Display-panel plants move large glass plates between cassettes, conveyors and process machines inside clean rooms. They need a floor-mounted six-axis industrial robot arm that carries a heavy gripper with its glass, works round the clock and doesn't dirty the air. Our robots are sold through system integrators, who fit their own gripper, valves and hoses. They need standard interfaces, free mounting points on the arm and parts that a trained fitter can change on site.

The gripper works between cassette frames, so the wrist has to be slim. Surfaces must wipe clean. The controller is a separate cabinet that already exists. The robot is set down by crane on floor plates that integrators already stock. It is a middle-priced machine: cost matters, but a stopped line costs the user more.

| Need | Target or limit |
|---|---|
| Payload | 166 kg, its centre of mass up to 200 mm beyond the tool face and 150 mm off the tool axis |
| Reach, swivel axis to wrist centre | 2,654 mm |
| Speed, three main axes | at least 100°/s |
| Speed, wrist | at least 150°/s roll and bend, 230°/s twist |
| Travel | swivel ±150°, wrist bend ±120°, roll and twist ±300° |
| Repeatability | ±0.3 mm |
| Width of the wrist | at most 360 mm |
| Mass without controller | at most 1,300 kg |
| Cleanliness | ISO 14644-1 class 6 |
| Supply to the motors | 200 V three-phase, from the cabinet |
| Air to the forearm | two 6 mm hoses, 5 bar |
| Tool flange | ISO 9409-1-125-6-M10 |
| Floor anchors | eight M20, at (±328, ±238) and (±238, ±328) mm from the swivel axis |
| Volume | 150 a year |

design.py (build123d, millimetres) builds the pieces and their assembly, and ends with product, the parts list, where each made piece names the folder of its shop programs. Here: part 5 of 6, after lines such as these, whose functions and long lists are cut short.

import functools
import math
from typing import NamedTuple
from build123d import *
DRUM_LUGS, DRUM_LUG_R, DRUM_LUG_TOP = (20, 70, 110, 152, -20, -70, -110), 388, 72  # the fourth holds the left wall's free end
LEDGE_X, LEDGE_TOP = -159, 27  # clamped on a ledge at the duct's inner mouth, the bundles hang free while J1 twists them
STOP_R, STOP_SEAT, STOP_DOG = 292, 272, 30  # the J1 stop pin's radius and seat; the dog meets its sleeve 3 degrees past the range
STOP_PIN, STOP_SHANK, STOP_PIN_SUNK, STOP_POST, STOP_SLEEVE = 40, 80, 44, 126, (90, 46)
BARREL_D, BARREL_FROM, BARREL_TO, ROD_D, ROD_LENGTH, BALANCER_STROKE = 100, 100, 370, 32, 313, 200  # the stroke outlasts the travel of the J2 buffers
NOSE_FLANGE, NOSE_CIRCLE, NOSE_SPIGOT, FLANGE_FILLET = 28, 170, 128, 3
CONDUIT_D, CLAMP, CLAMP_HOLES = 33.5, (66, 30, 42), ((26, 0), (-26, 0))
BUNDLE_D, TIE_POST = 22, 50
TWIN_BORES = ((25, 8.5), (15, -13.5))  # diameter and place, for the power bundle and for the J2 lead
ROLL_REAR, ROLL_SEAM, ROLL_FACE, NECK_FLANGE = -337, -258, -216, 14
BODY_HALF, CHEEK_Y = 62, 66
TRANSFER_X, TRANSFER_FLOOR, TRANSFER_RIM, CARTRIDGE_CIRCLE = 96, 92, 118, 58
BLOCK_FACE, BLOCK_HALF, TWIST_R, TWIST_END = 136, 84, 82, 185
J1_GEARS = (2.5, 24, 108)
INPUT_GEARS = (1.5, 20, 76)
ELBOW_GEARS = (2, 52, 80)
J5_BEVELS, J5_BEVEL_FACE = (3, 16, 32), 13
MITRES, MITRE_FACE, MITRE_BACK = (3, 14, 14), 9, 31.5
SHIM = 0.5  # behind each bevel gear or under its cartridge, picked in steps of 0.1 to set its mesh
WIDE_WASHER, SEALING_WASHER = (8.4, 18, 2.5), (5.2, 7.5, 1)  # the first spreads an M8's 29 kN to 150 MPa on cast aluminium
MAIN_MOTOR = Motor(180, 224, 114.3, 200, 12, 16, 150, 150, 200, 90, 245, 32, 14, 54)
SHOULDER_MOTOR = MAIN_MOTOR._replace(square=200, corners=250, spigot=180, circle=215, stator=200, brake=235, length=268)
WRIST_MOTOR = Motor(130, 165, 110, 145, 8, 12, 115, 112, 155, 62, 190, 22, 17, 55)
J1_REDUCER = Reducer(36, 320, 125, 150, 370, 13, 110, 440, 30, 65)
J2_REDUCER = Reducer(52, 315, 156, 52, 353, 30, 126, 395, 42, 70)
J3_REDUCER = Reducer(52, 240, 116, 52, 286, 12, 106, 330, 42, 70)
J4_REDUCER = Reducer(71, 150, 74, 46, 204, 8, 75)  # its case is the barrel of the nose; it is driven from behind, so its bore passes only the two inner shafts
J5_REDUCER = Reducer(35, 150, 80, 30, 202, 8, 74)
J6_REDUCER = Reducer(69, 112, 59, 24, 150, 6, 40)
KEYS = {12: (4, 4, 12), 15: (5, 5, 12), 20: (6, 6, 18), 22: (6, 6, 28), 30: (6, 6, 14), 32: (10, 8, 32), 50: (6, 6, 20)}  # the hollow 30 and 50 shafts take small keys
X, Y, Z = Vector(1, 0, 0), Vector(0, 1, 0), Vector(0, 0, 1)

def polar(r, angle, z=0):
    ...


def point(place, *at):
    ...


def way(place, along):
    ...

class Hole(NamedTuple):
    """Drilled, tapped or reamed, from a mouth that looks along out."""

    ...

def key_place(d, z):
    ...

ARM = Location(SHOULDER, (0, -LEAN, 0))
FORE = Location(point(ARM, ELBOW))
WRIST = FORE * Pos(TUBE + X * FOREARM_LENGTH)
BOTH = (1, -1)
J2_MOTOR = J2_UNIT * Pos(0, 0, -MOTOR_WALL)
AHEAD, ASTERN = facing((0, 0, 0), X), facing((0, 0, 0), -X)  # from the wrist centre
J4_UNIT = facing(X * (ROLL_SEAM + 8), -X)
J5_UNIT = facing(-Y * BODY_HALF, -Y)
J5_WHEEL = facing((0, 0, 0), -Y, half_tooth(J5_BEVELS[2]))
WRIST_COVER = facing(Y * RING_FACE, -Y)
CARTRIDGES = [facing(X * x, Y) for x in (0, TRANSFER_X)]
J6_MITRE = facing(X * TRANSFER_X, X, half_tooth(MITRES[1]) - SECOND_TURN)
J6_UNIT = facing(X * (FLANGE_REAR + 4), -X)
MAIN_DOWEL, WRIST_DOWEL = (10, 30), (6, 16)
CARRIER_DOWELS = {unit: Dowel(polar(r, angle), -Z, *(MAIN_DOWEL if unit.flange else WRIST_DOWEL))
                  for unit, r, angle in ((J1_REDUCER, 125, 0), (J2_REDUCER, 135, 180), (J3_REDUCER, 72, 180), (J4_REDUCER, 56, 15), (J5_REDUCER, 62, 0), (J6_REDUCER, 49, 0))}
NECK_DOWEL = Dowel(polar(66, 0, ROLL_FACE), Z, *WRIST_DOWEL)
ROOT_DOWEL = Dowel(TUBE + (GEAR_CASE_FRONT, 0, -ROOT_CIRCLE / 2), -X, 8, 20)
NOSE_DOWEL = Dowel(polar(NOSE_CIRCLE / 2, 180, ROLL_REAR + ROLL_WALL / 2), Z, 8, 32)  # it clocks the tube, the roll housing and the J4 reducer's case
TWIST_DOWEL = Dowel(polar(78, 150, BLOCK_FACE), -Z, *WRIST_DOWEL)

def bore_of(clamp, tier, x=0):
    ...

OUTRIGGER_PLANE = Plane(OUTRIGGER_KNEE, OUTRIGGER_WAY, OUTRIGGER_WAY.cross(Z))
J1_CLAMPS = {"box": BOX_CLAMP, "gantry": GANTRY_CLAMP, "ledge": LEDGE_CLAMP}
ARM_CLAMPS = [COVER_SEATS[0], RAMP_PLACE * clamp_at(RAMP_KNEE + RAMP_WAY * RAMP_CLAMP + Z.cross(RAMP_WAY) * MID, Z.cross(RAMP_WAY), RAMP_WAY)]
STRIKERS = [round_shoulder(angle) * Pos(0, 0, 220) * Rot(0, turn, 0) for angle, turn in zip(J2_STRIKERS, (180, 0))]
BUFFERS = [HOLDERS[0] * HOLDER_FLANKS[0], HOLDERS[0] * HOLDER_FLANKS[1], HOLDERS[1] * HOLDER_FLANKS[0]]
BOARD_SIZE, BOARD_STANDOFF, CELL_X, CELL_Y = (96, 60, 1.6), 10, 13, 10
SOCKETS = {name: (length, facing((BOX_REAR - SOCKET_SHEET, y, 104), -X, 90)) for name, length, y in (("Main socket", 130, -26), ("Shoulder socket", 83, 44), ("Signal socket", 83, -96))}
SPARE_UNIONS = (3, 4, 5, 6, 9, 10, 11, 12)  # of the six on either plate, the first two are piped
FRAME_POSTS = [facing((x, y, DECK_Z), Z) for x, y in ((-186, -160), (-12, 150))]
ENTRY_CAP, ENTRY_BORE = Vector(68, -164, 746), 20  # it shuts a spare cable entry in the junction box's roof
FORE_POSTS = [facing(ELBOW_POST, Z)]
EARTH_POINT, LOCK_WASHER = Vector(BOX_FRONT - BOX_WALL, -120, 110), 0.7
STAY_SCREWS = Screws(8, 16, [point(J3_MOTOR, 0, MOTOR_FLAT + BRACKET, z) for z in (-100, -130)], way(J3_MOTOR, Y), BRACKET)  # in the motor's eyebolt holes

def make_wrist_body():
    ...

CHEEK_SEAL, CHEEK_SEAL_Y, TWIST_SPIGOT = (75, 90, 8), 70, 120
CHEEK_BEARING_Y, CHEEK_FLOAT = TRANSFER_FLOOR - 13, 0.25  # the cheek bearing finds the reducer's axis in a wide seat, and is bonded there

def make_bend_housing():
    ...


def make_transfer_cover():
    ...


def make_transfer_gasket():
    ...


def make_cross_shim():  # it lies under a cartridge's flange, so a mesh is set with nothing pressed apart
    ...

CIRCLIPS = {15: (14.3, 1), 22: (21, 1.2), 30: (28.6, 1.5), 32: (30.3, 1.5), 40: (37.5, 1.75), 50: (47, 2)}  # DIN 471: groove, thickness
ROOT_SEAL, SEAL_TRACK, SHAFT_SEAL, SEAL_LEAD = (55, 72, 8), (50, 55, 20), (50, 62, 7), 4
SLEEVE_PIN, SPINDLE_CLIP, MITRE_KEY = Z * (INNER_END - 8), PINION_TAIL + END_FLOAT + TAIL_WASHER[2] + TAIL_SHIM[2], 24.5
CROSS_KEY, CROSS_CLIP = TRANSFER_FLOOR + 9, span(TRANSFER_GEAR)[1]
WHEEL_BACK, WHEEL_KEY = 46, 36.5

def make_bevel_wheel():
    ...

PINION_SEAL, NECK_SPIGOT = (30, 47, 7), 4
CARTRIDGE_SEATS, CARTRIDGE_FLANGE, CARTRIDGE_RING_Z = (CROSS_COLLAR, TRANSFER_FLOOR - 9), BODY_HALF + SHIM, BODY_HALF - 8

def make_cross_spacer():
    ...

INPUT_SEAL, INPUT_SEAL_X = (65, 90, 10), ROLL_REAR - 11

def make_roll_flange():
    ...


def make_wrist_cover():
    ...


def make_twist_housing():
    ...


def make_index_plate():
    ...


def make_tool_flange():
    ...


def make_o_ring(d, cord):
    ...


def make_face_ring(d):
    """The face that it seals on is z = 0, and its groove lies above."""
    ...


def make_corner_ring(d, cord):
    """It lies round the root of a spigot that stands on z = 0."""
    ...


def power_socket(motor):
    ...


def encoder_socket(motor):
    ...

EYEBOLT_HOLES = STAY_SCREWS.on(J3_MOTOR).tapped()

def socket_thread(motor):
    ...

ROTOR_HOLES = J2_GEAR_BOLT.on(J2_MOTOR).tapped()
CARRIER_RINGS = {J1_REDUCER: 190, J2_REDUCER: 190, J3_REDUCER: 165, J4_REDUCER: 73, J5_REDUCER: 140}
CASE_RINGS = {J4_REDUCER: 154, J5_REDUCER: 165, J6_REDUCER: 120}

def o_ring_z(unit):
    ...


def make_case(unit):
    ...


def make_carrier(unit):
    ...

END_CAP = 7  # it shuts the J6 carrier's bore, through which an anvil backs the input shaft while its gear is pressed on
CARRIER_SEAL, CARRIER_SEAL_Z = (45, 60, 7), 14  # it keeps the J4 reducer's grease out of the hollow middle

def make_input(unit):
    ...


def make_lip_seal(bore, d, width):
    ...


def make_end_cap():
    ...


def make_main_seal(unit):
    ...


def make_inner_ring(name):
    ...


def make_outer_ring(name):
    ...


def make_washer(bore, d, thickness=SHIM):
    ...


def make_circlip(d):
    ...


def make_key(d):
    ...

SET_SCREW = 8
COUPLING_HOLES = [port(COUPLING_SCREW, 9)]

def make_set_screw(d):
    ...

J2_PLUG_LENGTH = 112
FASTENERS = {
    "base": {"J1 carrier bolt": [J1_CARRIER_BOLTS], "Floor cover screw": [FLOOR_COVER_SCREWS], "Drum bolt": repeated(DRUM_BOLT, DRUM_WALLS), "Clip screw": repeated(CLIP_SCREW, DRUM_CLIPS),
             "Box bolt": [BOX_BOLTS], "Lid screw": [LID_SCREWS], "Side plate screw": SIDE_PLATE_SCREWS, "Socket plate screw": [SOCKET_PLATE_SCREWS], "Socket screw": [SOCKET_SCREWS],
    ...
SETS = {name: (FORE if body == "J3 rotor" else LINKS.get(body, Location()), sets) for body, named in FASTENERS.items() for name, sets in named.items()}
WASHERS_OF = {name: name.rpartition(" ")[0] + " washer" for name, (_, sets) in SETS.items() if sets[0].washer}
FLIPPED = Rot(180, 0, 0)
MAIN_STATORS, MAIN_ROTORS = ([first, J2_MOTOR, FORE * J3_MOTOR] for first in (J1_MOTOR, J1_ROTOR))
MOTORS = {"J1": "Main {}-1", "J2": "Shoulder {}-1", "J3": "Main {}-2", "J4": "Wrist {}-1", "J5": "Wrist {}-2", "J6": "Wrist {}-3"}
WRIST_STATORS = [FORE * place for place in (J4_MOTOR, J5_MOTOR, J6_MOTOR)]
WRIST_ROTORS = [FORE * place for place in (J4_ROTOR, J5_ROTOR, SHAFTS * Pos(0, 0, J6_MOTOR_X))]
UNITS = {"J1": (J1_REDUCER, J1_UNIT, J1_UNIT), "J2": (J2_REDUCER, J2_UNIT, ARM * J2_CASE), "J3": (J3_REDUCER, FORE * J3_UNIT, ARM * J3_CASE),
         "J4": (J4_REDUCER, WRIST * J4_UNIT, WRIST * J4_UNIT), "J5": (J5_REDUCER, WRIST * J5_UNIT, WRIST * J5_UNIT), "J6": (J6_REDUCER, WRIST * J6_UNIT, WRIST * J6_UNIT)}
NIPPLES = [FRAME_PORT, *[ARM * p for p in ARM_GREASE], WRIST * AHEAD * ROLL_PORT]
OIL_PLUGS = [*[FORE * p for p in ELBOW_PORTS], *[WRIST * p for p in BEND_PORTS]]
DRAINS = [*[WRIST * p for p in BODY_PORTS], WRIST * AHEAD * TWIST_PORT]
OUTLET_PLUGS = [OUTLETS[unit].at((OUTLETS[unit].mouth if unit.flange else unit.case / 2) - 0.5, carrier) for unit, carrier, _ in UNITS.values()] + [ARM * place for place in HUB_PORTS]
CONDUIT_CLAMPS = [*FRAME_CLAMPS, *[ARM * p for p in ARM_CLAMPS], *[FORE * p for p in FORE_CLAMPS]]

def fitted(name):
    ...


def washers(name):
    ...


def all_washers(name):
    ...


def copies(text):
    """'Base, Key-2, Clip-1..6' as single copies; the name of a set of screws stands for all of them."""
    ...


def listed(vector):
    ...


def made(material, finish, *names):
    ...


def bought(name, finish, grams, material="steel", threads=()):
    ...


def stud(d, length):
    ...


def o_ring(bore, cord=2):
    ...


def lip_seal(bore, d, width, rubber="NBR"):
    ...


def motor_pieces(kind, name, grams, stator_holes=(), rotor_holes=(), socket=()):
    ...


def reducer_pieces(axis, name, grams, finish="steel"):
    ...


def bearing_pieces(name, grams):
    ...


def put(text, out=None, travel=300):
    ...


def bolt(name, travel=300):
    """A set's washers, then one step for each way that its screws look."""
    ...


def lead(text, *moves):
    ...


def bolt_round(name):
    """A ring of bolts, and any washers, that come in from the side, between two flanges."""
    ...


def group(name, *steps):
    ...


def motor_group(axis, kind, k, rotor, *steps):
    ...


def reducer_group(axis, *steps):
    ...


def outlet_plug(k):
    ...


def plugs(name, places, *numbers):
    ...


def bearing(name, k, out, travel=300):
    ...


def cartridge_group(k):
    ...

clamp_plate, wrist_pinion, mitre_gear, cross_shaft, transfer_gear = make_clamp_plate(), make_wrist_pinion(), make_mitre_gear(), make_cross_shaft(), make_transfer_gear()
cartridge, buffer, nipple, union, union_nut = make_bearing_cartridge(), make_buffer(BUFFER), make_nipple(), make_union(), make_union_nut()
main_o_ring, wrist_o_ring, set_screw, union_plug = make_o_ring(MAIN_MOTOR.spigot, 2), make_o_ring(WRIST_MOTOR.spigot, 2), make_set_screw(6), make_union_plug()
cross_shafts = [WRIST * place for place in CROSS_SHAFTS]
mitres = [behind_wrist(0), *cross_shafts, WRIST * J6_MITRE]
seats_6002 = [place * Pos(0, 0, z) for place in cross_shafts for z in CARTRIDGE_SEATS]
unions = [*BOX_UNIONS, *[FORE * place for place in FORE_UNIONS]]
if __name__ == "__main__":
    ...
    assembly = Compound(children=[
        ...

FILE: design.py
        WRIST * J4_UNIT * Pos(0, 0, J4_REDUCER.case_to) * FLIPPED * make_face_ring(CASE_RINGS[J4_REDUCER]),  # J4 case O-ring-1
        WRIST * AHEAD * Pos(0, 0, INPUT_SEAL_X) * make_lip_seal(*INPUT_SEAL),  # Input seal-1
        WRIST * J4_UNIT * make_input(J4_REDUCER),  # J4 input-1
        WRIST * J4_UNIT * Pos(0, 0, CARRIER_SEAL_Z) * make_lip_seal(*CARRIER_SEAL),  # J4 carrier seal-1
        WRIST * J4_UNIT * Pos(0, 0, J4_REDUCER.case_from) * make_main_seal(J4_REDUCER),  # J4 main seal-1
        WRIST * J4_UNIT * Pos(0, 0, o_ring_z(J4_REDUCER)) * make_o_ring(J4_REDUCER.case, 2),  # J4 O-ring-1
        WRIST * AHEAD * make_roll_flange(),  # Roll flange-1
        NECK_DOWEL.placed(WRIST * AHEAD),  # Neck dowel-1
        WRIST * AHEAD * Pos(0, 0, ROLL_FACE) * make_corner_ring(62, 1.5),  # Neck O-ring-1
        WRIST * make_wrist_body(),  # Wrist body-1
        WRIST * J5_UNIT * make_case(J5_REDUCER),  # J5 case-1
        WRIST * J5_UNIT * make_carrier(J5_REDUCER),  # J5 carrier-1
        CARRIER_DOWELS[J5_REDUCER].placed(WRIST * J5_UNIT),  # J5 dowel-1
        WRIST * J5_UNIT * make_face_ring(CARRIER_RINGS[J5_REDUCER]),  # J5 carrier O-ring-1
        WRIST * J5_UNIT * Pos(0, 0, J5_REDUCER.case_to) * FLIPPED * make_face_ring(CASE_RINGS[J5_REDUCER]),  # J5 case O-ring-1
        WRIST * J5_WHEEL * Pos(0, 0, BODY_HALF) * make_input(J5_REDUCER),  # J5 input-1
        WRIST * J5_UNIT * Pos(0, 0, J5_REDUCER.case_from) * make_main_seal(J5_REDUCER),  # J5 main seal-1
        WRIST * J5_UNIT * Pos(0, 0, o_ring_z(J5_REDUCER)) * make_o_ring(J5_REDUCER.case, 2),  # J5 O-ring-1
        WRIST * J5_WHEEL * make_bevel_wheel(),  # Bevel wheel-1
        WRIST * J5_WHEEL * Pos(0, 0, WHEEL_BACK) * make_washer(20.1, 28),  # Wheel shim-1
        WRIST * J5_WHEEL * key_place(20, WHEEL_KEY) * make_key(20),  # Wheel key-1
        WRIST * make_bend_housing(),  # Bend housing-1
        WRIST * WRIST_COVER * make_wrist_cover(),  # Wrist cover-1
        *[WRIST * place * cartridge for place in CARTRIDGES],  # Bearing cartridge
        *[place * Pos(0, 0, CARTRIDGE_RING_Z) * make_o_ring(48, 2) for place in cross_shafts],  # Cartridge O-ring
        cross_shafts[0] * Pos(0, 0, CHEEK_SEAL_Y) * make_lip_seal(*CHEEK_SEAL),  # Cheek seal-1
        cross_shafts[0] * Pos(0, 0, CHEEK_BEARING_Y) * make_inner_ring("6814"),  # Bearing 6814 inner ring-1
        cross_shafts[0] * Pos(0, 0, CHEEK_BEARING_Y) * make_outer_ring("6814"),  # Bearing 6814 outer ring-1
        *[place * make_inner_ring("6002") for place in seats_6002],  # Bearing 6002 inner ring
        *[place * make_outer_ring("6002") for place in seats_6002],  # Bearing 6002 outer ring
        *[place * cross_shaft for place in cross_shafts],  # Cross shaft
        *[place * transfer_gear for place in cross_shafts],  # Transfer gear
        *[place * key_place(15, CROSS_KEY) * make_key(15) for place in cross_shafts],  # Shaft key
        *[place * Pos(0, 0, CROSS_CLIP) * make_circlip(15) for place in cross_shafts],  # Shaft circlip
        *[place * mitre_gear for place in mitres],  # Mitre gear
        *[WRIST * place * make_cross_shim() for place in CARTRIDGES],  # Cross shim
        *[place * make_cross_spacer() for place in cross_shafts],  # Cross spacer
        WRIST * J6_MITRE * Pos(0, 0, MITRE_BACK) * make_washer(12.1, 18),  # Mitre shim-1
        *[place * key_place(12, MITRE_KEY) * make_key(12) for place in mitres],  # Mitre key
        WRIST * make_transfer_cover(),  # Transfer cover-1
        WRIST * make_transfer_gasket(),  # Transfer gasket-1
        WRIST * AHEAD * make_twist_housing(),  # Twist housing-1
        WRIST * AHEAD * make_index_plate(),  # Index plate-1
        TWIST_DOWEL.placed(WRIST * AHEAD),  # Twist dowel-1
        WRIST * AHEAD * Pos(0, 0, BLOCK_FACE) * FLIPPED * make_corner_ring(TWIST_SPIGOT, 1.5),  # Twist O-ring-1
        WRIST * J6_UNIT * make_case(J6_REDUCER),  # J6 case-1
        WRIST * J6_UNIT * make_carrier(J6_REDUCER),  # J6 carrier-1
        WRIST * J6_UNIT * make_end_cap(),  # End cap-1
        CARRIER_DOWELS[J6_REDUCER].placed(WRIST * J6_UNIT),  # J6 dowel-1
        WRIST * J6_UNIT * Pos(0, 0, J6_REDUCER.case_to) * FLIPPED * make_face_ring(CASE_RINGS[J6_REDUCER]),  # J6 case O-ring-1
        WRIST * J6_MITRE * Pos(0, 0, J6_UNIT.position.X - TRANSFER_X) * FLIPPED * make_input(J6_REDUCER),  # J6 input-1
        WRIST * J6_UNIT * Pos(0, 0, J6_REDUCER.case_from) * make_main_seal(J6_REDUCER),  # J6 main seal-1
        WRIST * J6_UNIT * Pos(0, 0, o_ring_z(J6_REDUCER)) * make_o_ring(J6_REDUCER.case, 2),  # J6 O-ring-1
        WRIST * AHEAD * make_tool_flange(),  # Tool flange-1
        *[place * nipple for place in NIPPLES],  # Grease nipple
        *[place * set_screw for place in DRAINS],  # Drain plug
        *[place * make_set_screw(10) for place in OIL_PLUGS],  # Oil plug
        *[place * make_set_screw(10) for place in OUTLET_PLUGS],  # Outlet plug
        *washers("J3 carrier bolt"),  # J3 carrier washer
        *washers("Roll flange bolt"),  # Roll flange washer
        *washers("Tube bolt"),  # Tube washer
        *washers("Nose bolt"),  # Nose washer
        *washers("Ring bolt"),  # Ring washer
        *washers("J5 case bolt"),  # J5 case washer
        *washers("Corner bolt"),  # Corner washer
        *washers("J6 case screw"),  # J6 case washer
        *washers("Axle cartridge screw"),  # Axle cartridge washer
        *washers("Front cartridge screw"),  # Front cartridge washer
        *fitted("J1 carrier bolt"),  # J1 carrier bolt
        *fitted("Floor cover screw"),  # Floor cover screw
        *fitted("Drum bolt"),  # Drum bolt
        *fitted("Clip screw"),  # Clip screw
        *fitted("Box bolt"),  # Box bolt
        *fitted("Lid screw"),  # Lid screw
        *fitted("Side plate screw"),  # Side plate screw
        *fitted("Socket plate screw"),  # Socket plate screw
        *fitted("Socket screw"),  # Socket screw
        *fitted("Earth screw"),  # Earth screw
        *fitted("Earth bolt"),  # Earth bolt
        *fitted("Bond screw"),  # Bond screw
        *fitted("Box clamp screw"),  # Box clamp screw
        *fitted("Ledge clamp screw"),  # Ledge clamp screw
        *fitted("Stop screw"),  # Stop screw
        *fitted("Centre gear screw"),  # Centre gear screw
        *fitted("J1 case bolt"),  # J1 case bolt
        *fitted("J1 motor bolt"),  # J1 motor bolt
        *fitted("J2 carrier bolt"),  # J2 carrier bolt
        *fitted("J2 motor bolt"),  # J2 motor bolt
        *fitted("Hatch screw"),  # Hatch screw
        *fitted("Rating plate screw"),  # Rating plate screw
        *fitted("Board screw"),  # Board screw
        *fitted("Shelf screw"),  # Shelf screw
        *fitted("Deck screw"),  # Deck screw
        *fitted("Pad screw"),  # Pad screw
        *washers("Pad screw"),  # Pad washer
        *fitted("Hood bracket screw"),  # Hood bracket screw
        *fitted("Hood rear screw"),  # Hood rear screw
        *fitted("Hood top screw"),  # Hood top screw
        *fitted("Gantry bolt"),  # Gantry bolt
        *fitted("Gantry clamp screw"),  # Gantry clamp screw
        *fitted("Foot bolt"),  # Foot bolt
        *fitted("Conduit plate screw"),  # Conduit plate screw
        *fitted("Frame clamp screw"),  # Frame clamp screw
        *fitted("Dome screw"),  # Dome screw
        *fitted("Striker bolt"),  # Striker bolt
        *fitted("Anchor pin screw"),  # Anchor pin screw
        *washers("Anchor pin screw"),  # Anchor pin washer
        *fitted("J2 gear bolt"),  # J2 gear bolt
        *fitted("J2 case bolt"),  # J2 case bolt
        *fitted("J3 case bolt"),  # J3 case bolt
        *fitted("Holder screw"),  # Holder screw
        *fitted("Fold holder screw"),  # Fold holder screw
        *fitted("Buffer screw"),  # Buffer screw
        *fitted("Arm cover screw"),  # Arm cover screw
        *fitted("Ramp screw"),  # Ramp screw
        *fitted("Ramp clamp screw"),  # Ramp clamp screw
        *fitted("Arm clamp screw"),  # Arm clamp screw
        *fitted("Crank pin screw"),  # Crank pin screw
        *washers("Crank pin screw"),  # Crank pin washer
        *fitted("J3 gear bolt"),  # J3 gear bolt
        *fitted("J3 carrier bolt"),  # J3 carrier bolt
        *fitted("J3 motor bolt"),  # J3 motor bolt
        *fitted("Wrist motor bolt"),  # Wrist motor bolt
        *fitted("Retainer screw"),  # Retainer screw
        *fitted("Tube bolt"),  # Tube bolt
        *fitted("Nose bolt"),  # Nose bolt
        *fitted("Name plate screw"),  # Name plate screw
        *fitted("Junction bolt"),  # Junction bolt
        *fitted("Outrigger bolt"),  # Outrigger bolt
        *fitted("Service plate screw"),  # Service plate screw
        *fitted("Junction screw"),  # Junction screw
        *fitted("Apron screw"),  # Apron screw
        *fitted("Forearm clamp screw"),  # Forearm clamp screw
        *fitted("Stay screw"),  # Stay screw
        *fitted("Shroud screw"),  # Shroud screw
        *fitted("Shroud back screw"),  # Shroud back screw
        *fitted("Cleat screw"),  # Cleat screw
        *fitted("Roof screw"),  # Roof screw
        *fitted("Roll flange bolt"),  # Roll flange bolt
        *fitted("Neck bolt"),  # Neck bolt
        *fitted("J5 carrier bolt"),  # J5 carrier bolt
        *fitted("Axle cartridge screw"),  # Axle cartridge screw
        *fitted("Ring bolt"),  # Ring bolt
        *fitted("J5 case bolt"),  # J5 case bolt
        *fitted("Front cartridge screw"),  # Front cartridge screw
        *fitted("Transfer cover screw"),  # Transfer cover screw
        *fitted("J6 case screw"),  # J6 case screw
        *fitted("Corner bolt"),  # Corner bolt
        *fitted("Flange bolt"),  # Flange bolt
    ])

    WHITE, BLACK, GREY = "white paint", "black paint", "dark grey paint"
    J4_NAME = "cycloidal reducer 71:1 with main bearings and a 38 mm through bore, RV-100N class"
    painted_over = ("J2 case bolt", "Nose bolt", "Neck bolt", "Ring bolt", "J5 case bolt", "Corner bolt")
    blackened = ("Name plate screw", "Pad screw", "Shroud screw")
    pieces = {
        **made("ductile iron", WHITE, "Base", "Swivel frame", "Lower arm", "Wrist body"),
        **made("aluminium A356", WHITE, "Connector box", "Elbow housing", "Forearm tube", "Bend housing"),  # they come from the foundry in T6, as the shop ages only wrought alloys
        **made("ABS", "white plastic", "Shoulder dome", "Right hood", "Left hood", "Elbow shroud"),
        **made("steel DC01", WHITE, "Drum wall", "Drum clip", "Floor cover", "Hatch", "Arm cover", "Hood shelf"),
        **made("stainless steel 304", "steel", "Cross shim", "Service plate"),
        **made("rubber NBR", "black rubber", "Transfer gasket"),
        **made("steel DC01", GREY, "Box lid"),
        **made("steel DC01", "grey paint", "Air plate", "Spare plate"),
        **made("mild steel S235", "grey paint", "Socket plate"),
        **made("mild steel S235", WHITE, "Hood bracket", "Gantry", "Shroud stay", "Shroud cleat"),
        **made("mild steel S235", "blackened steel", "Clamp plate", "Stop pin"),
        **made("mild steel S235", BLACK, "Conduit foot", "Conduit plate", "Conduit ramp", "Junction bracket", "Outrigger"),
        **made("aluminium 5052-H32", WHITE, "Name plate", "Shroud back", "Shroud apron", "Transfer cover"),
        **made("aluminium 5052-H32", BLACK, "Rating plate", "Index plate"),
        **made("aluminium 6061-T6", WHITE, "Roll housing", "Roll flange", "Wrist cover", "Twist housing"),
        **made("steel C45", WHITE, "Fold holder"),
        **made("alloy steel 42CrMo4", WHITE, "Buffer holder"),
        **made("alloy steel 42CrMo4", "blackened steel", "Balancer pin"),
        **made("steel C45", "blackened steel", "Striker", "Tool flange"),
        **made("steel C45", "steel", "Cable tube", "Bearing cartridge", "Bearing spacer", "Cross spacer", "Bearing retainer", "Seal holder"),
        **made("alloy steel 42CrMo4", "steel", "Outer shaft", "Middle shaft", "Cross shaft", "Shaft sleeve", "Inner sleeve", "Inner shaft", "Wrist spindle"),
        **made("case-hardening steel 16MnCr5", "steel", "Wrist pinion", "J4 wheel", "J5 wheel", "Transfer gear"),
        **made("case-hardening steel 16MnCr5", "steel", "Centre gear", "J1 pinion", "J2 input gear", "J3 input gear", "Bevel pinion", "Bevel wheel", "Mitre gear"),
        **made("FR4", "green plastic", "Battery board"),
        **motor_pieces("Main", "AC servo motor 5.5 kW 26 N m 29 A 200 V, 2000 rpm rated, 4000 top, with oil seal, 24 V holding brake and absolute encoder", (13000, 5500, 3800, 700), EYEBOLT_HOLES, ROTOR_HOLES, socket_thread(MAIN_MOTOR)),
        **motor_pieces("Shoulder", "AC servo motor 8.5 kW 54 N m 60 A 200 V, 1500 rpm rated, 4000 top, 135 N m peak, with oil seal, 24 V holding brake and absolute encoder", (26000, 10000, 4200, 700), socket_thread(SHOULDER_MOTOR), ROTOR_HOLES),
        **motor_pieces("Wrist", "AC servo motor 2.5 kW 12 N m 12 A 200 V, 2000 rpm rated, 3500 top, with oil seal, 24 V holding brake and absolute encoder", (5200, 2200, 1300, 300)),
        **reducer_pieces("J1", "hollow cycloidal reducer 36:1 with main bearings, RV-320C class", (33000, 44000, 3000), WHITE),
        **reducer_pieces("J2", "cycloidal reducer 52:1 with main bearings and crank gears, RV-700N class", (20000, 76000, 2100), WHITE),
        **reducer_pieces("J3", "cycloidal reducer 52:1 with main bearings and crank gears, RV-500N class", (17500, 34000, 1800), "blackened steel"),
        **reducer_pieces("J4", J4_NAME, (6800, 8100, 700), WHITE), "J4 carrier seal": bought(J4_NAME, "black rubber", 20, "rubber NBR"),
        **reducer_pieces("J5", "cycloidal reducer 35:1 with main bearings", (6500, 9500, 600)),
        **reducer_pieces("J6", "cycloidal reducer 69:1 with main bearings", (1900, 4000, 250)),
        **bearing_pieces("6002", 30), **bearing_pieces("6006", 116), **bearing_pieces("6206", 200), **bearing_pieces("6814", 134), **bearing_pieces("6910", 132),
        "Needle bearing": bought("drawn-cup needle bearing HK1512", "steel", 11),  # balls and needles are not drawn
        "Sealed needle bearing": bought("drawn-cup needle bearing HK1516-2RS", "steel", 15),
        "Thrust bearing": bought("needle thrust bearing AXK1528 with washers AS1528 and LS1528", "steel", 16),
        "Tail washer": bought("dry-running thrust washer 15x25x1.5, PTFE on steel", "steel", 3),
        "Tail shim": bought("shim ring 15x21x1", "steel", 1.3),
        **{f"{name} shim": bought(f"shim ring {size}x{SHIM}", "steel", grams)
           for name, size, grams in (("Pinion", "30x42", 2.6), ("Wheel", "20x28", 1.2), ("Spindle", "15x28", 1.7), ("Mitre", "12x18", 0.5))},
        **{f"{name} dowel": bought("hardened dowel pin ISO 8734 {}x{}".format(*size), "steel", size[0] ** 2 * size[1] // 160)
           for names, size in ((("J1", "J2", "J3"), MAIN_DOWEL), (("J4", "J5", "J6", "Neck", "Twist"), WRIST_DOWEL), (("Root",), ROOT_DOWEL[2:]), (("Nose",), NOSE_DOWEL[2:])) for name in names},
        **{f"{name} washer": {"bought": f"ISO7089 M{d}"} for name, d in (("J3 carrier", 12), ("Roll flange", 10), ("Anchor pin", 8), ("Crank pin", 8), ("J6 case", 6), ("Pad", 6))},  # hardness class 300 HV
        **{f"{name} washer": {"bought": "ISO7089 M8", "finish": WHITE} for name in ("Ring", "J5 case", "Corner")},
        **{f"{name} washer": bought("hardened washer {}x{}x{}, 300 HV".format(*WIDE_WASHER), finish, 4) for name, finish in (("Tube", "zinc steel"), ("Nose", WHITE))},
        **{f"{name} cartridge washer": bought("copper sealing washer DIN 7603 A 5x7.5x1", "copper", 0.2, "copper") for name in ("Axle", "Front")},
        "Coupling": bought("sleeve coupling, 22 keyed to involute spline 15x0.6x23", "blackened steel", 380, threads=COUPLING_HOLES),
        **{f"{name} key": bought("parallel key DIN 6885 A {}x{}x{}".format(*KEYS[d]), "steel", math.prod(KEYS[d]) // 135)
           for name, d in (("Main", 32), ("Wrist", 22), ("Outer", 50), ("Middle", 30), ("Wheel", 20), ("Shaft", 15), ("Mitre", 12))},
        **{f"{name} circlip": {**bought(f"external circlip DIN 471 {d}x{CIRCLIPS[d][1]}", "blackened steel", d // 8, "spring steel"), "flexible": True}
           for name, d in (("Main", 32), ("Wrist", 22), ("Outer", 50), ("Middle", 30), ("Shaft", 15), ("Pin", 40))},
        "Main O-ring": o_ring(110), "Shoulder O-ring": o_ring(175), "Wrist O-ring": o_ring(106), "Root O-ring": o_ring(170),
        "Neck O-ring": o_ring(62, 1.5), "Cartridge O-ring": o_ring(44), "Twist O-ring": o_ring(TWIST_SPIGOT, 1.5),
        "Retainer O-ring": o_ring(72, 1.5), "Nose O-ring": o_ring(NOSE_SPIGOT, 1.5), "Holder O-ring": o_ring(58),
        "Tube seal": lip_seal(100, 120, 12), "Input seal": lip_seal(*INPUT_SEAL), "Cheek seal": lip_seal(*CHEEK_SEAL),
        "Shaft seal": lip_seal(*SHAFT_SEAL, "FKM"), "Root seal": lip_seal(*ROOT_SEAL, "FKM"), "Pinion seal": lip_seal(*PINION_SEAL, "FKM"),
        "Seal track": bought("hardened inner ring IR {}x{}x{}, plunge-ground".format(*SEAL_TRACK), "steel", 62),
        "End cap": bought(f"sealing end cap {J6_REDUCER.bore}x{END_CAP}", "black rubber", 4, "rubber NBR"),
        "Spindle seal": bought("sealing ring G15x21x3", "black rubber", 1, "rubber NBR"),
        "Stop sleeve": bought("polyurethane buffer sleeve 40x90x46", "yellow plastic", 280, "polyurethane"),
        **{f"Balancer {part}": bought(f"gas tension spring with spherical eyes, stroke {BALANCER_STROKE}, 24 to 32 kN", finish, grams) for part, finish, grams in (("barrel", WHITE, 9000), ("rod", "chrome", 3000))},
        "Eye plug": bought("threaded blanking plug M20 with flat collar", "white plastic", 7, "PA6", [stud(20, 12)]),
        "Entry cap": bought(f"blind grommet for a {ENTRY_BORE} mm hole", "black rubber", 24, "rubber EPDM"),
        "Buffer": bought("polyurethane stop buffer 55x42x32", "yellow plastic", 80, "polyurethane"),
        "Fold buffer": bought("polyurethane stop buffer 46x70x54", "yellow plastic", 200, "polyurethane"),
        "Main socket": bought("heavy-duty bulkhead socket, size 24 B, frame of six modules: 9 contacts of 40 A, 16 of 16 A, 12 of 10 A", GREY, 520, "aluminium"),
        "Shoulder socket": bought("heavy-duty bulkhead socket, size 10 B, frame of three modules: 4 contacts of 70 A, 12 of 10 A", GREY, 280, "aluminium"),
        "Signal socket": bought("heavy-duty bulkhead socket, size 10 B, 42 contacts of 10 A and earth", GREY, 220, "aluminium"),
        "J2 motor plug": bought("circular motor plug M40 with cable clamp", "black plastic", 260, "PA6", [stud(40, 16)]),
        "Air union": bought("push-in bulkhead union for 6 mm hose, M14x1", "nickel", 28, "brass", [stud(14, 20)]),
        "Union plug": bought("push-in blanking plug 6 mm", "grey plastic", 1, "PA6"),
        "Union nut": bought("thin nut M14x1", "nickel", 4, "brass", [Hole(Vector(), Z, 14, 4, "tapped")]),
        "Twin clamp": bought(f"stacking block clamp {TWIN_BORES[0][0]} and {TWIN_BORES[1][0]} mm, in two halves", "black plastic", 55, "PA6"),
        "Bundle clamp": bought(f"stacking block clamp {BUNDLE_D} mm, in two halves", "black plastic", 55, "PA6"),
        "Conduit clamp": bought(f"stacking block clamp {CONDUIT_D} mm, in two halves", "black plastic", 45, "PA6"),
        "Tie post": bought(f"hexagon standoff M6x{TIE_POST}, male and female", "zinc steel", 30, threads=[stud(6, 10)]),
        "Board standoff": bought(f"hexagon standoff M3x{BOARD_STANDOFF}, male and female", "brass", 2, "brass", [stud(3, 6), Hole(Z * BOARD_STANDOFF, Z, 3, 6.6, "tapped")]),
        "Hood spacer": bought("spacer sleeve 6.4x14x5", "zinc steel", 4),
        "Cover washer": bought("rubber washer 6.4x16x2", "grey rubber", 1, "rubber EPDM"),
        "Earth lock washer": bought("serrated lock washer DIN 6798 A 6.4", "zinc steel", 0.3, "spring steel"),
        "Grease nipple": bought("grease nipple DIN 71412 A M6", "zinc steel", 3, threads=[stud(6, 5.5)]),
        "Sleeve pin": {"bought": "ISO2338 3x20"},
        "Coupling screw": {"bought": f"ISO4026 M6x{SET_SCREW}"},
        "Drain plug": bought("taper screw plug M6 with hexagon socket", "zinc steel", 1, threads=[stud(6, SET_SCREW)]),  # it tightens on its taper, which is drawn parallel
        **dict.fromkeys(("Outlet plug", "Oil plug"), bought("taper screw plug DIN 906 M10x1", "zinc steel", 3, threads=[stud(10, SET_SCREW)._replace(fine=1)])),
        **{name: {"bought": f"{sets[0].standard} M{sets[0].d}x{sets[0].length}", "finish": WHITE if name in painted_over else "blackened steel" if name in blackened else "zinc steel"} for name, (_, sets) in SETS.items()},
    }

    members = {
        "base": "Base, J1 carrier, J1 dowel-1, Stop pin, Stop sleeve, Pin circlip-1, Outlet plug-1",
        "swivel": "Swivel frame, J1 case, J1 main seal, J1 O-ring-1, Tube seal, Main stator-1, Main brake-1, Main encoder-1, Shoulder stator, Shoulder brake, Shoulder encoder, Main O-ring-1, Shoulder O-ring-1, "
                  "J2 motor plug, J2 carrier, J2 carrier O-ring-1, Hatch, Rating plate, Entry cap, "
                  "Battery board, Board standoff-1..4, Hood shelf, Hood bracket, Gantry, Hood spacer-1..2, Cover washer-1..4, Right hood, Left hood, Shoulder dome, Striker-1..2, Conduit foot, Conduit plate, "
                  "Twin clamp-2, Bundle clamp-2, Conduit clamp-1..4, Clamp plate-1..3, Tie post-1..2, Grease nipple-1, Outlet plug-2, J1 dowel-2, J2 dowel-1, Eye plug-1..4, Balancer pin-1, Pin circlip-2",
        "arm": "Lower arm, J2 case, J2 main seal, J2 O-ring-1, J3 case, J3 main seal, J3 O-ring-1, Arm cover-1..2, Buffer holder-1..2, Buffer-1..3, Fold holder, Fold buffer, Conduit ramp, Conduit clamp-5..8, "
               "Grease nipple-2..3, Outlet plug-7..12, J2 dowel-2, J3 dowel-2, Balancer pin-2, Pin circlip-3",
        "balancer": "Balancer barrel",
        "balancer rod": "Balancer rod",
        "forearm": "Elbow housing, Forearm tube, J3 carrier, J3 carrier O-ring-1, Main stator-2, Main brake-2, Main encoder-2, Main O-ring-2, Wrist stator-1..3, Wrist brake-1..3, Wrist encoder-1..3, Wrist O-ring-1..3, "
                   "Name plate, Junction bracket, Service plate, Outrigger, Elbow shroud, Shroud back, Shroud apron, Shroud stay, Shroud cleat-1..2, Conduit clamp-9..12, Tie post-3, "
                   "Air union-7..12, Union nut-7..12, Union plug-5..8, Cover washer-5..6, "
                   "Bearing 6910 outer ring, Bearing 6006 outer ring-1, Roll housing, J4 case, J4 main seal, J4 O-ring-1, J4 case O-ring-1, Input seal, Root O-ring-1, Bearing retainer, Grease nipple-4, Oil plug-1..2, "
                   "Outlet plug-3..4, J3 dowel-1, Root dowel, Nose dowel, Root seal, Retainer O-ring-1, Nose O-ring-1",
        "roll": "Wrist body, Roll flange, J4 carrier, J5 carrier, Bearing 6006 outer ring-2, Bearing 6206 outer ring, Bearing cartridge-1, Bearing 6002 outer ring-1..2, Bearing 6814 inner ring, "
                "J4 carrier O-ring-1, J5 carrier O-ring-1, Neck O-ring-1, Cartridge O-ring-1, Cross shim-1, Drain plug-1..2, J4 carrier seal, J4 dowel-1, J5 dowel-1, Neck dowel, Seal holder, Holder O-ring-1, Pinion seal",
        "bend": "Bend housing, Wrist cover, J5 case, J5 main seal, J5 O-ring-1, Bearing 6814 outer ring, Bearing cartridge-2, Bearing 6002 outer ring-3..4, Transfer cover, Twist housing, J6 case, "
                "J6 main seal, J6 O-ring-1, J5 case O-ring-1, J6 case O-ring-1, Twist O-ring-1, Cheek seal, Transfer gasket, Oil plug-3..4, Drain plug-3, Outlet plug-5..6, Cartridge O-ring-2, Cross shim-2, Twist dowel, Index plate",
        "flange": "Tool flange, J6 carrier, J6 dowel-1, End cap",
        "J1 centre": "Centre gear, J1 input",
        "J1 rotor": "Main rotor-1, Main key-1, J1 pinion, Main circlip",
        "J2 rotor": "Shoulder rotor, Main key-2, J2 input gear-1",
        "J3 rotor": "Main rotor-2, Main key-3, J3 input gear-1",
        **{f"{axis} crank {k}": f"{axis} crank-{k}" for axis in ("J2", "J3") for k in (1, 2, 3)},
        "J4 shaft": "Outer shaft, J4 wheel, Outer key-1..2, Outer circlip, Seal track, Bearing 6910 inner ring, J4 input",
        "J4 rotor": "Wrist rotor-1, Wrist key-1, Wrist pinion-1, Wrist circlip-1",
        "J5 input": "J5 input, Bevel wheel, Wheel key, Wheel shim",
        "J5 shaft": "Middle shaft, J5 wheel, Middle key, Middle circlip-1..2, Bearing 6006 inner ring-1..2, Bearing 6206 inner ring, Shaft sleeve, Bevel pinion, Bearing spacer, Needle bearing-1..2, "
                    "Sealed needle bearing-1..2, Shaft seal, Spindle seal-1..2, Pinion shim-1..2",
        "J5 rotor": "Wrist rotor-2, Wrist key-2, Wrist pinion-2, Wrist circlip-2",
        "J6 input": "J6 input, Mitre gear-4, Mitre key-4, Mitre shim",
        "front cross shaft": "Cross shaft-2, Mitre gear-3, Mitre key-3, Transfer gear-2, Cross spacer-2, Shaft key-2, Shaft circlip-3, Bearing 6002 inner ring-3..4",
        "axle cross shaft": "Cross shaft-1, Mitre gear-2, Mitre key-2, Transfer gear-1, Cross spacer-1, Shaft key-1, Shaft circlip-2, Bearing 6002 inner ring-1..2",
        "J6 shaft": "Inner shaft, Inner sleeve, Sleeve pin, Wrist spindle, Mitre gear-1, Mitre key-1, Spindle shim, Thrust bearing, Tail washer, Tail shim, Shaft circlip-1, Coupling, Coupling screw, Wrist key-3, Wrist rotor-3",
    }

    pressed = ["Cable tube, Base", "Tube seal, Swivel frame", "Input seal, Roll housing", "Cheek seal, Bend housing", "Shaft seal, J5 wheel", "Spindle seal-1, Bevel pinion", "Spindle seal-2, Middle shaft",
               "Bevel wheel, J5 input", "Mitre gear-1, Wrist spindle", "Mitre gear-2, Cross shaft-1", "Mitre gear-3, Cross shaft-2", "Mitre gear-4, J6 input",
               "Shaft sleeve, Middle shaft", "Sleeve pin, Inner sleeve", "Sleeve pin, Inner shaft", "J4 wheel, Outer shaft", "J5 wheel, Middle shaft", "Seal track, Outer shaft",
               "Root seal, Bearing retainer", "Pinion seal, Seal holder", "Balancer pin-1, Swivel frame", "Balancer pin-2, Lower arm",
               "Root dowel, Forearm tube", "Nose dowel, J4 case", "Twist dowel, Twist housing", "Entry cap, Swivel frame", "End cap, J6 carrier",
               *[f"{needle}-{k}, {seat}" for needle, seat in (("Needle bearing", "Bevel pinion"), ("Sealed needle bearing", "Middle shaft")) for k in (1, 2)],
               "Bearing 6910 inner ring, Outer shaft", "Bearing 6006 inner ring-1, Middle shaft", "Bearing 6006 inner ring-2, Bevel pinion", "Bearing 6206 inner ring, Bevel pinion",
               "Bearing 6814 inner ring, Bearing cartridge-1", *[f"Bearing 6002 inner ring-{k}, Cross shaft-{(k + 1) // 2}" for k in (1, 2, 3, 4)],
               "Neck dowel, Roll flange", *[f"{axis} dowel-1, {axis} carrier" for axis in UNITS], *[f"{axis} dowel-2, {axis} case" for axis in ("J1", "J2", "J3")]]
    # Outer rings slip into their seats, so that no ball carries a press force; those that nothing clamps are set with retaining compound
    bonded = ["Bearing 6006 outer ring-1, Elbow housing", "Bearing 6006 outer ring-2, Wrist body", "Bearing 6814 outer ring, Bend housing", "Index plate, Twist housing",
              *[f"Bearing 6002 outer ring-{k}, Bearing cartridge-{(k + 1) // 2}" for k in (1, 2, 3, 4)]]
    spot_welded = [f"Drum clip-{k}, Drum wall-{1 + (angle < 0)}" for k, angle in enumerate(DRUM_LUGS, 1)]
    gripped = [f"Union plug-{k}, Air union-{n}" for k, n in enumerate(SPARE_UNIONS, 1)]  # pushed in, and held by the collet of each spare union

    # The base is built up on a stand that is open below. The cable clamps' screws are driven once the harnesses lie in them.
    order = sum([
        reducer_group("J1", put("Centre gear", Z), bolt("Centre gear screw")),
        group("swivel", put("Swivel frame"), put("@J1 reducer", -Z), bolt("J1 case bolt"), put("Tube seal", Z, 600), put("Striker-1", way(STRIKERS[0], X), 600), put("Striker-2", way(STRIKERS[1], X), 600),
              bolt("Striker bolt", 600), put("Grease nipple-1, Tie post-1..2, Eye plug-1..4", Z, 600), bolt("Deck screw", 600), put("Balancer pin-1", Y), bolt("Anchor pin screw"), outlet_plug(2)),
        put("Base"), outlet_plug(1), put("Cable tube", Z), put("@swivel", Z), bolt("J1 carrier bolt"),
        group("J1 stop", put("Stop pin"), put("Stop sleeve", Z), put("Pin circlip-1", Z)),
        lead("@J1 stop", Z * (STOP_PIN_SUNK + 1), *[polar(STOP_R, angle - 18) - polar(STOP_R, angle) for angle in (180, 162)], Z * -125, Y * 300), bolt("Stop screw", 500),
        put("Connector box", -X), bolt("Box bolt"), bolt("Earth bolt", 400), bolt("Bond screw", 40),
        motor_group("J1", "Main", 1, MAIN_ROTORS[0], put("J1 pinion", -Z), put("Main circlip", -Z)), put("@J1 motor", Z, 700), bolt("J1 motor bolt", 600),
        reducer_group("J2"), reducer_group("J3"),
        group("lower arm", put("Lower arm"), put("@J2 reducer", -Y), bolt("J2 case bolt"), put("@J3 reducer", -Y), bolt("J3 case bolt"), put("Buffer holder-1..2, Fold holder", -Y),
              bolt("Holder screw"), bolt("Fold holder screw"), *[put(f"Buffer-{k}", way(ARM * place, Z)) for k, place in enumerate(BUFFERS, 1)], put("Fold buffer", way(ARM, X)), bolt("Buffer screw"),
              put("Arm cover-1..2", Y), bolt("Arm cover screw"), put("Grease nipple-2..3, Outlet plug-7..12, Balancer pin-2", Y), bolt("Crank pin screw")),
        put("@lower arm", Y, 500), bolt("J2 carrier bolt", 500),
        motor_group("J2", "Main", 2, MAIN_ROTORS[1], put("J2 input gear-1", Y), bolt("J2 gear bolt")), put("@J2 motor", -Y, 600), bolt("J2 motor bolt", 500), lead("J2 motor plug", Z * -30, Y * -300),
        put("Elbow housing", -Y, 600), bolt("J3 carrier bolt", 600), outlet_plug(3),
        motor_group("J3", "Main", 3, MAIN_ROTORS[2], put("J3 input gear-1", Y), bolt("J3 gear bolt")), put("@J3 motor", -Y, 700), bolt("J3 motor bolt", 600),
        put("Shroud stay", -Y), *[lead(f"Stay screw-{k}", STAY_SCREWS.out * 40, Y * -400) for k in (1, 2)],
        group("inner shaft", put("Inner shaft"), put("Inner sleeve", X), put("Sleeve pin", Y)),
        group("J5 wheel", put("J5 wheel"), put("Shaft seal", X)),
        group("middle shaft", put("Middle shaft"), put("Spindle seal-2", -X), put("Sealed needle bearing-1", -X), put("Sealed needle bearing-2", X), put("Middle key", Y), put("@J5 wheel", -X), bearing("6006", 1, -X),
              put("Middle circlip-1", -X), put("@inner shaft", X, 900), put("Shaft sleeve", X)),
        put("@middle shaft", X, 900),
        group("outer shaft", put("Outer shaft"), bearing("6910", 1, -X), put("Seal track", -X), put("Outer key-2", Y)),
        group("retainer", put("Bearing retainer"), put("Root seal", -X), put("Retainer O-ring-1", X)),
        group("forearm tube", put("Forearm tube"), put("Root dowel", -X), put("Root O-ring-1", -X), put("@outer shaft", -X, 800), put("@retainer", -X), bolt("Retainer screw"), put("Outer key-1", Y), put("J4 wheel", -X), put("Outer circlip", -X),
              put("Name plate", -Y), bolt("Name plate screw")),
        put("@forearm tube", X, 900), bolt_round("Tube bolt"),
        reducer_group("J4", put("Nose dowel", -X), put("Roll housing", -X), put("Input seal", -X), put("Roll flange", X), bolt("Roll flange bolt"),
                      put("Neck O-ring-1", X), put("Neck dowel", X), put("Nose O-ring-1", -X), put("Grease nipple-4", Y)),
        put("@J4 reducer", X), bolt_round("Nose bolt"),
        group("spindle", put("Wrist spindle"), put("Mitre key-1", Y), put("Mitre gear-1", X), put("Spindle shim", -X), put("Thrust bearing", -X)),
        group("bevel pinion", put("Bevel pinion"), put("Needle bearing-1", X), put("Needle bearing-2", -X), bearing("6006", 2, -X), put("Bearing spacer", -X), put("Pinion shim-1", -X), bearing("6206", 1, -X),
              put("Pinion shim-2", -X), put("Middle circlip-2", -X), put("@spindle", X), put("Spindle seal-1", -X), put("Tail washer", -X), put("Tail shim", -X), put("Shaft circlip-1", -X)),
        group("seal holder", put("Seal holder"), put("Pinion seal", X), put("Holder O-ring-1", -X)),
        reducer_group("J5", put("Wheel shim", Y), put("Wheel key", way(J5_WHEEL, X)), put("Bevel wheel", Y)), cartridge_group(1), cartridge_group(2),
        reducer_group("J6", put("Mitre shim", -X), put("Mitre key-4", way(J6_MITRE, X)), put("Mitre gear-4", -X), put("End cap", X), put("Twist housing", -X), bolt("J6 case screw"), put("Twist O-ring-1", -X),
                      put("Twist dowel", -X), put("Drain plug-3", Z), put("Index plate", -Y)),
        group("wrist", put("Wrist body"), plugs("Drain plug", DRAINS, 1, 2), put("@bevel pinion", -X), put("@seal holder", -X),
              put("Bend housing", X), put("@J5 reducer", -Y), bolt("J5 carrier bolt"), put("Wrist cover", -Y), bolt("J5 case bolt"), bolt("Ring bolt"),
              put("@cartridge 1", Y), bolt("Axle cartridge screw"), put("Cheek seal", Y), bearing("6814", 1, Y), put("@cartridge 2", Y), bolt("Front cartridge screw"), put("Transfer gear-1", Y), put("Transfer gear-2", Y),
              put("Shaft circlip-2..3", Y), put("Transfer gasket", Y), put("Transfer cover", Y), bolt("Transfer cover screw"), plugs("Oil plug", OIL_PLUGS, 3, 4),
              put("@J6 reducer", X), bolt("Corner bolt"), put("Tool flange", X), bolt("Flange bolt")),
        put("@wrist", X), bolt_round("Neck bolt"),
        motor_group("J4", "Wrist", 1, WRIST_ROTORS[0], put("Wrist pinion-1", X), put("Wrist circlip-1", X)), put("@J4 motor", -X, 900),
        motor_group("J5", "Wrist", 2, WRIST_ROTORS[1], put("Wrist pinion-2", X), put("Wrist circlip-2", X)), lead("@J5 motor", X * -62, Y * -400),
        motor_group("J6", "Wrist", 3, WRIST_ROTORS[2], put("Coupling", X), put("Coupling screw", Z)), put("@J6 motor", -X, 900), bolt("Wrist motor bolt", 900), put("Tie post-3", Z),
        plugs("Oil plug", OIL_PLUGS, 1, 2),
        put("Balancer barrel, Balancer rod", Y), put("Pin circlip-2..3", Y),
        group("gantry", put("Gantry"), put("Twin clamp-2", -X), put("Bundle clamp-2", -X), put("Clamp plate-1", -X)), put("@gantry", Z, 200), bolt("Gantry bolt", 400),
        put("Twin clamp-1", Z), put("Bundle clamp-1", Z), *[lead(piece, X * -LEDGE_X, Z * -250) for piece in ("Twin clamp-3", "Bundle clamp-3", "Clamp plate-4")],
        put("Earth lock washer", -X), bolt("Earth screw"),
        put("Conduit foot", Y), bolt("Foot bolt", 40), group("conduit plate", put("Conduit plate"), put("Conduit clamp-1, Conduit clamp-3", -Y), put("Conduit clamp-2, Conduit clamp-4", -Y), put("Clamp plate-2..3", -Y)),
        put("@conduit plate", X, 500), bolt("Conduit plate screw"), put("Conduit ramp", Y), bolt("Ramp screw"),

        *[put(f"Conduit clamp-{5 + 2 * k + tier}", way(ARM * clamp, Z)) for k, clamp in enumerate(ARM_CLAMPS) for tier in (0, 1)],
        group("service plate", put("Service plate"), put("Air union-7..12", X), put("Union nut-7..12", -X), put("Union plug-5..8", -X)),
        group("junction", put("Junction bracket"), bolt("Junction screw"), put("Conduit clamp-11", -X), put("Conduit clamp-12", -X)),
        lead("Shroud apron", X * 30, Y * 20, X * 210, Y * 300), bolt("Apron screw"), put("@junction", Y, 500), bolt("Junction bolt", 500), put("@service plate", X), bolt("Service plate screw"),
        put("Outrigger", X), bolt("Outrigger bolt", 100), *[put(f"Conduit clamp-{k}", OUTRIGGER_PLANE.z_dir) for k in (9, 10)],
        put("Board standoff-1..4", -Y, 400), put("Battery board", -Y, 400), bolt("Board screw", 400),
        group("socket plate", put("Socket plate"), put("Main socket, Shoulder socket, Signal socket", -X), bolt("Socket screw")), put("@socket plate", -X), bolt("Socket plate screw"),
        group("air plate", put("Air plate"), put("Air union-1..6", -Y), put("Union nut-1..6", Y), put("Union plug-1..4", Y)), put("@air plate", -Y), put("Spare plate", -Y), bolt("Side plate screw"),
        group("hood shelf", put("Hood shelf"), put("Hood bracket", Z), bolt("Hood bracket screw")), put("@hood shelf", -X), bolt("Shelf screw", 600),
        *[bolt(f"{place} clamp screw") for place in ("Box", "Ledge", "Gantry", "Frame", "Arm", "Ramp", "Forearm")],
        put("Floor cover", -Z), bolt("Floor cover screw"), put("Box lid", Z), bolt("Lid screw"), put("Hatch, Rating plate", -Y), bolt("Hatch screw"), bolt("Rating plate screw"),
        bolt("Pad screw"), put("Entry cap", Z),
        *[group(f"drum wall {k + 1}", put(f"Drum wall-{k + 1}"), *[put(f"Drum clip-{n}", polar(1, angle)) for n, angle in enumerate(DRUM_LUGS, 1) if angle * hand > 0])
          + put(f"@drum wall {k + 1}", Y * hand, 500) for k, hand in enumerate(BOTH)],
        bolt("Drum bolt"), bolt("Clip screw", 40),
        put("Hood spacer-1..2", Z, 40), put("Right hood", -X, 500), put("Left hood", -X, 500), put("Cover washer-1..2", -X, 400), bolt("Hood rear screw", 400),
        put("Cover washer-3..4", Z, 40), bolt("Hood top screw", 40),
        put("Shoulder dome", -Y), bolt("Dome screw"),
        group("shroud back", put("Shroud back"), put("Shroud cleat-1..2", -Y), bolt("Cleat screw")), put("@shroud back", polar(1, 135).X * X + polar(1, 135).Y * Z, 700), bolt("Shroud back screw", 500),
        put("Elbow shroud", -Y, 600), put("Cover washer-5..6", -Y), bolt("Shroud screw"), bolt("Roof screw"),
    ], [])

    spur = {"J1": J1_GEARS[2] / J1_GEARS[1], "J2": INPUT_GEARS[2] / INPUT_GEARS[1], "J4": ELBOW_GEARS[2] / ELBOW_GEARS[1], "J5": J5_BEVELS[2] / J5_BEVELS[1]}
    # axis: gearing; the motor's rated torque and speed; the reducer's torque for 6000 hours at 15 rpm; the peak to which the amplifier limits it; the axis's speed
    drives = {"J1": (J1_REDUCER.ratio * spur["J1"], 26, 2000, 3136, 7840, 110), "J2": (J2_REDUCER.ratio * spur["J2"], 54, 1500, 7000, 16000, 110),
              "J3": (J3_REDUCER.ratio * spur["J2"], 26, 2000, 4900, 7840, 110), "J4": (J4_REDUCER.ratio * spur["J4"], 12, 2000, 960, 2400, 170),
              "J5": (J5_REDUCER.ratio * spur["J4"] * spur["J5"], 12, 2000, 960, 2400, 170), "J6": (J6_REDUCER.ratio, 12, 2000, 490, 1225, 260)}
    EFFICIENCY = 0.85

    def rated(ratio, torque, rpm, nominal):
        """The lesser of what the motor gives and of what the reducer bears for the same life at the motor's rated speed."""
        return round(min(torque * ratio * EFFICIENCY, nominal * (15 * ratio / rpm) ** 0.3))

    # Supply, all from the controller's cabinet through the three sockets at the rear; it fuses each rail, and its two-channel stop circuit cuts the amplifiers and drops the brakes:
    #   200 V three-phase from six amplifiers: 60 A to the J2 motor (0.9 N m/A, 3620 rpm at 110 degrees a second): Shoulder harness, Shoulder socket;
    #   29 A each to the J1 and J3 motors (0.9 N m/A, 3620 rpm at most) and 12 A each to the J4 to J6 motors (1 N m/A, 3100 rpm at most): Power harness, Main socket
    #   these are the currents without end; for the peak torques the amplifiers give 106 A to J2, 63 A to J1, 52 A to J3, 26 A to J4 and J5 and 21 A to J6, for two seconds at most;
    #   24 V from six brake outputs, 1 A each, and the earth of each motor's frame go with its phases; the base is earthed at the earth screw
    #   5 V, 0.15 A, to each encoder, with its serial pair and its motor's thermistor back to the amplifier: Signal harness, Signal socket
    #   3.6 V, 0.06 mA, from the battery board to each encoder: Signal harness, which also carries two air hoses to the forearm
    stators = list(zip(MOTORS.values(), (MAIN_MOTOR, SHOULDER_MOTOR, MAIN_MOTOR, *[WRIST_MOTOR] * 3), MAIN_STATORS + WRIST_STATORS))

    def end(on, by, place, **more):
        return {"on": on, "by": by, "at": listed(place.position), "out": listed(way(place, Z)), **more}

    def hold(at, along, **by):
        return {**by, "at": listed(at), "along": listed(along)}

    def on_forearm(*at):
        return listed(point(FORE, *at))

    def clamped(by, place, *bore):
        return hold(bore_of(place, *bore), way(place, Y), by=by, after="Forearm clamp screw-4")

    def across_j1(piece, *bore):
        return {name: clamped(f"{piece}-{k}", place, *bore) for k, (name, place) in enumerate(J1_CLAMPS.items(), 1)}

    def beside_frame(x):
        return {"side": hold(FRAME_POSTS[0].position + (x, 0, 30), -Y, tie="Tie post-1")}

    def trunk(tier):
        """Holds and runs from the connector box to the shroud; tier 0 lies next to the lower arm."""
        holds = across_j1("Bundle clamp", 1) if tier else across_j1("Twin clamp", 0, TWIN_BORES[0][1])
        for k, name in enumerate(("deck", "shoulder", "root", "arm", "outrigger", "junction")):
            n = 1 - tier if k in (0, 1, 5) else tier
            holds[name] = clamped(f"Conduit clamp-{2 * k + 1 + n}", CONDUIT_CLAMPS[k], n)
        y = holds["root"]["at"][1]
        holds |= {"hood": hold((-60, 7 - 42 * tier, 765), -X), "post": hold(FRAME_POSTS[1].position + (24 - 48 * tier, 0, 30), Y, tie="Tie post-2"),
                  "elbow": hold(point(FORE * FORE_POSTS[0], 0, 17 - 34 * tier, 18), -X, tie="Tie post-3"), "shroud": hold(on_forearm(-60, -100 - 40 * tier, 290 - 20 * tier), -X)}
        conduit = "conduit 25"  # PA12 robot conduit, made to flex on a radius of 70
        runs = [{"via": ["socket", 215, "box"], "cover": "ties"},
                {"via": ["box", 337, "ledge"], "cover": "braid"},
                {"via": ["ledge", (719, 674)[tier], [-2, -6 * tier - 4, 200], [12, 6 - 20 * tier, 400], "gantry"], "cover": "braid"},
                {"via": ["gantry", (130, 136)[tier], "hood"], "cover": "braid"},
                {"via": ["hood", (495, 460)[tier], [-120, 45 - 35 * tier, 730 - 15 * tier], [-20 - 44 * tier, 66 - 14 * tier, 560], [6 - 42 * tier, 84, 450], "post"], "cover": "braid"},
                {"via": ["post", (290, 370)[tier], [70 - 34 * tier, y - 30, 455], "deck"], "cover": conduit},
                {"via": ["deck", 194, "shoulder"], "cover": conduit},
                {"via": ["shoulder", 606, [330, y + 10, 800], "root"], "cover": conduit},
                {"via": ["root", (230, 205)[tier], "arm"], "cover": conduit},
                {"via": ["arm", (806, 838)[tier], *[on_forearm(x + 16 * tier, y + out, z - 12 * tier) for x, out, z in ((108, 170, -276), (52, 272, -124), (134, 196, 34))], "outrigger"], "cover": conduit},
                {"via": ["outrigger", (336, 374)[tier], on_forearm(326 + 30 * tier, 300 + 22 * tier, 240), "junction"], "cover": conduit},
                {"via": ["junction", (330, 380)[tier], on_forearm(329 + 36 * tier, -30, 286), "elbow"], "cover": "braid"},
                {"via": ["elbow", 280, "shroud"], "cover": "tape"}]
        return holds, runs

    power_ends = {f"J{k}": end(name.format("brake"), "M40" if motor is MAIN_MOTOR else "M17", place * power_socket(motor), keyed=f"insert turned for J{k}")
                  for k, (name, motor, place) in enumerate(stators, 1) if motor is not SHOULDER_MOTOR}
    power_ends["J1"]["exit"] = listed(Z)
    shoulder_end = end("Shoulder stator-1", "M40", J2_MOTOR * power_socket(SHOULDER_MOTOR) * Pos(0, 0, J2_PLUG_LENGTH), drawn="J2 motor plug-1")
    signal_ends = {f"J{k}": end(name.format("encoder"), "M12 8", place * encoder_socket(motor), keyed=f"a sleeve marked J{k}")
                   for k, (name, motor, place) in enumerate(stators, 1)}
    signal_ends["J1"]["exit"] = listed(Z)
    inlets = [end("Socket plate-1", "heavy-duty", place * Pos(0, 0, -12) * FLIPPED, drawn=f"{name}-1", amps=amps, mm2=section, keyed="unlike inserts and coding pins", fitted_in_place=True)
              for (name, (_, place)), (amps, section) in zip(SOCKETS.items(), ((40, 10), (70, 16), (10, 2.5)))]
    hoses = {f"air {k}": end(f"Air union-{k}", "fitting", unions[k - 1] * Pos(0, 0, -20) * FLIPPED) for k in (1, 2, 7, 8)}
    (power_holds, power_runs), (signal_holds, signal_runs) = trunk(0), trunk(1)

    def motor_cores(k, phases, brake, section, amps):
        """Net, contact, section, colour and current for the plug's pins in turn; the socket's first contacts for the phases and for the brake are given."""
        cores = [(f"U{k}", "red", amps), (f"V{k}", "white", amps), (f"W{k}", "black", amps), ("PE", "green-yellow", 0)]
        return enumerate([*[(net, phases + n, section, colour, current) for n, (net, colour, current) in enumerate(cores)],
                          (f"BRAKE{k}+", brake, 0.5, "brown", 1), (f"BRAKE{k}-", brake + 1, 0.5, "blue", 1)], 1)

    def motor_wires(k, *sizes):
        """The heavy leads are single wires, which bear the twist across J1."""
        return [[net, f"socket.{contact}", f"J{k}.{pin}", f"{section} mm2 flex PTFE 600 V {colour}", amps] for pin, (net, contact, section, colour, amps) in motor_cores(k, *sizes)]

    def motor_cable(k, phases, brake):
        """A wrist motor's four cores and its brake pair, thinly insulated, in one jacket."""
        return {"kind": "6x2.5 PTFE 600 V robot cable", "d": 8.8, "from": "socket", "to": f"J{k}",
                "cores": [[net, str(contact), str(pin), f"{colour} {section} mm2", amps] for pin, (net, contact, section, colour, amps) in motor_cores(k, phases, brake, 2.5, 12)]}

    # Main socket: 1 to 9 are the 40 A contacts, 10 to 25 those of 16 A, 26 to 37 those of 10 A, 38 is the frame's earth
    power_wires = [["PE", "socket.38", "earth.1", "10 mm2 flex PTFE 600 V green-yellow"], *motor_wires(1, 1, 26, 10, 29), *motor_wires(3, 5, 28, 10, 29)]
    encoder_cores = (("+5V", "red", 0.15), ("0V", "black", 0.15), ("DATA+", "blue", 0.02), ("DATA-", "white", 0.02), ("TEMP+", "yellow", 0.01), ("TEMP-", "green", 0.01))
    harnesses = [
        {"name": "Power", "after": "Shelf screw-1", "holds": power_holds, "wires": power_wires, "cables": [motor_cable(4 + n, 10 + 4 * n, 30 + 2 * n) for n in range(3)],
         "ends": {"socket": inlets[0], **power_ends, "earth": {"on": "Earth screw-1", "by": "ring M6", "at": listed(EARTH_POINT - X * LOCK_WASHER), "out": listed(-Z), "row": listed(-X)}},
         "runs": [*power_runs, ["socket", 300, [-560, -90, 40], "earth"],
                  *[{"via": via, "cover": "sleeve"} for via in (
                      ["hood", 345, [-230, 10, 715], "J1"], ["shroud", 225, on_forearm(-147, -125, 234), "J3"], ["shroud", 205, on_forearm(-130, -60, 320), "J4"],
                      ["shroud", 180, on_forearm(-120, -100, 250), "J5"], ["shroud", 205, on_forearm(-156, -80, 266), "J6"])]]},
        {"name": "Shoulder", "after": "Shelf screw-1", "holds": across_j1("Twin clamp", 0, TWIN_BORES[1][1]) | beside_frame(13),
         "ends": {"socket": inlets[1], "J2": shoulder_end}, "wires": motor_wires(2, 1, 5, 16, 60),
         "runs": [{"via": via, "cover": "sleeve"} for via in (
             ["socket", 210, "box"], ["box", 337, "ledge"], ["ledge", 718, [-4, 12, 200], [16, 12, 400], "gantry"],
             ["gantry", 540, [-25, -5, 730], [-150, -50, 690], [-173, -102, 540], [-173, -115, 468], "side"], ["side", 625, [-115, -258, 408], [110, -262, 404], [240, -258, 406], "J2"])]},
        {"name": "Signal", "after": "Shelf screw-1", "holds": signal_holds | beside_frame(-11),
         "ends": {"socket": inlets[2], **signal_ends, **hoses, "battery": {"board": "Battery board-1", "ref": "J1"}},
         "cables": [*[{"kind": "6x0.25 screened robot cable", "d": 6.1, "from": "socket", "to": f"J{k}",
                       "cores": [[f"J{k} {net}", str(6 * k - 6 + pin), str(pin), colour, amps] for pin, (net, colour, amps) in enumerate(encoder_cores, 1)]} for k in range(1, 7)],
                    *[{"kind": "2x0.14 robot cable", "from": "battery", "to": f"J{k}", "cores": [[f"BAT{k}", str(k), "7", "orange", 0.001], ["GND", str(k + 6), "8", "grey", 0.001]]} for k in range(1, 7)],
                    *[{"kind": "PU hose 6x4", "d": 6, "from": f"air {k}", "to": f"air {k + 6}"} for k in (1, 2)]],
         "runs": [*signal_runs, ["air 1", 305, "box"], ["air 2", 290, "box"], ["junction", 250, on_forearm(325, 112, 240), "air 7"], ["junction", 280, on_forearm(315, 118, 240), "air 8"],
                  {"via": ["hood", 486, [-90, -70, 700], [-50, -80, 500], [-45, -130, 448], [-20, -180, 470], "battery"], "cover": "tape"},
                  *[{"via": via, "cover": "sleeve"} for via in (
                      ["hood", 265, [-200, -20, 730], "J1"], ["hood", 460, [-180, -70, 700], [-197, -102, 540], [-197, -115, 468], "side"], ["side", 728, [-115, -272, 404], [110, -282, 406], [237, -284, 505], "J2"],
                      ["shroud", 248, on_forearm(-112, -174, 178), "J3"], ["shroud", 255, on_forearm(-150, -70, 300), "J4"],
                      ["shroud", 200, on_forearm(-135, -140, 225), "J5"], ["shroud", 275, on_forearm(-180, -88, 230), "J6"])]]},
    ]

    product = {
        "name": "Six-axis cleanroom handling robot, 166 kg",
        "yearly": 150,
        "pieces": pieces,
        "bodies": {body: copies(", ".join([text, *FASTENERS.get(body, ()), *[all_washers(name) for name in FASTENERS.get(body, ()) if name in WASHERS_OF]])) for body, text in members.items()},
        "joins": [[*copies(pair), kind] for kind, pairs in (("press", pressed + gripped), ("glue", bonded), ("weld", spot_welded)) for pair in pairs],
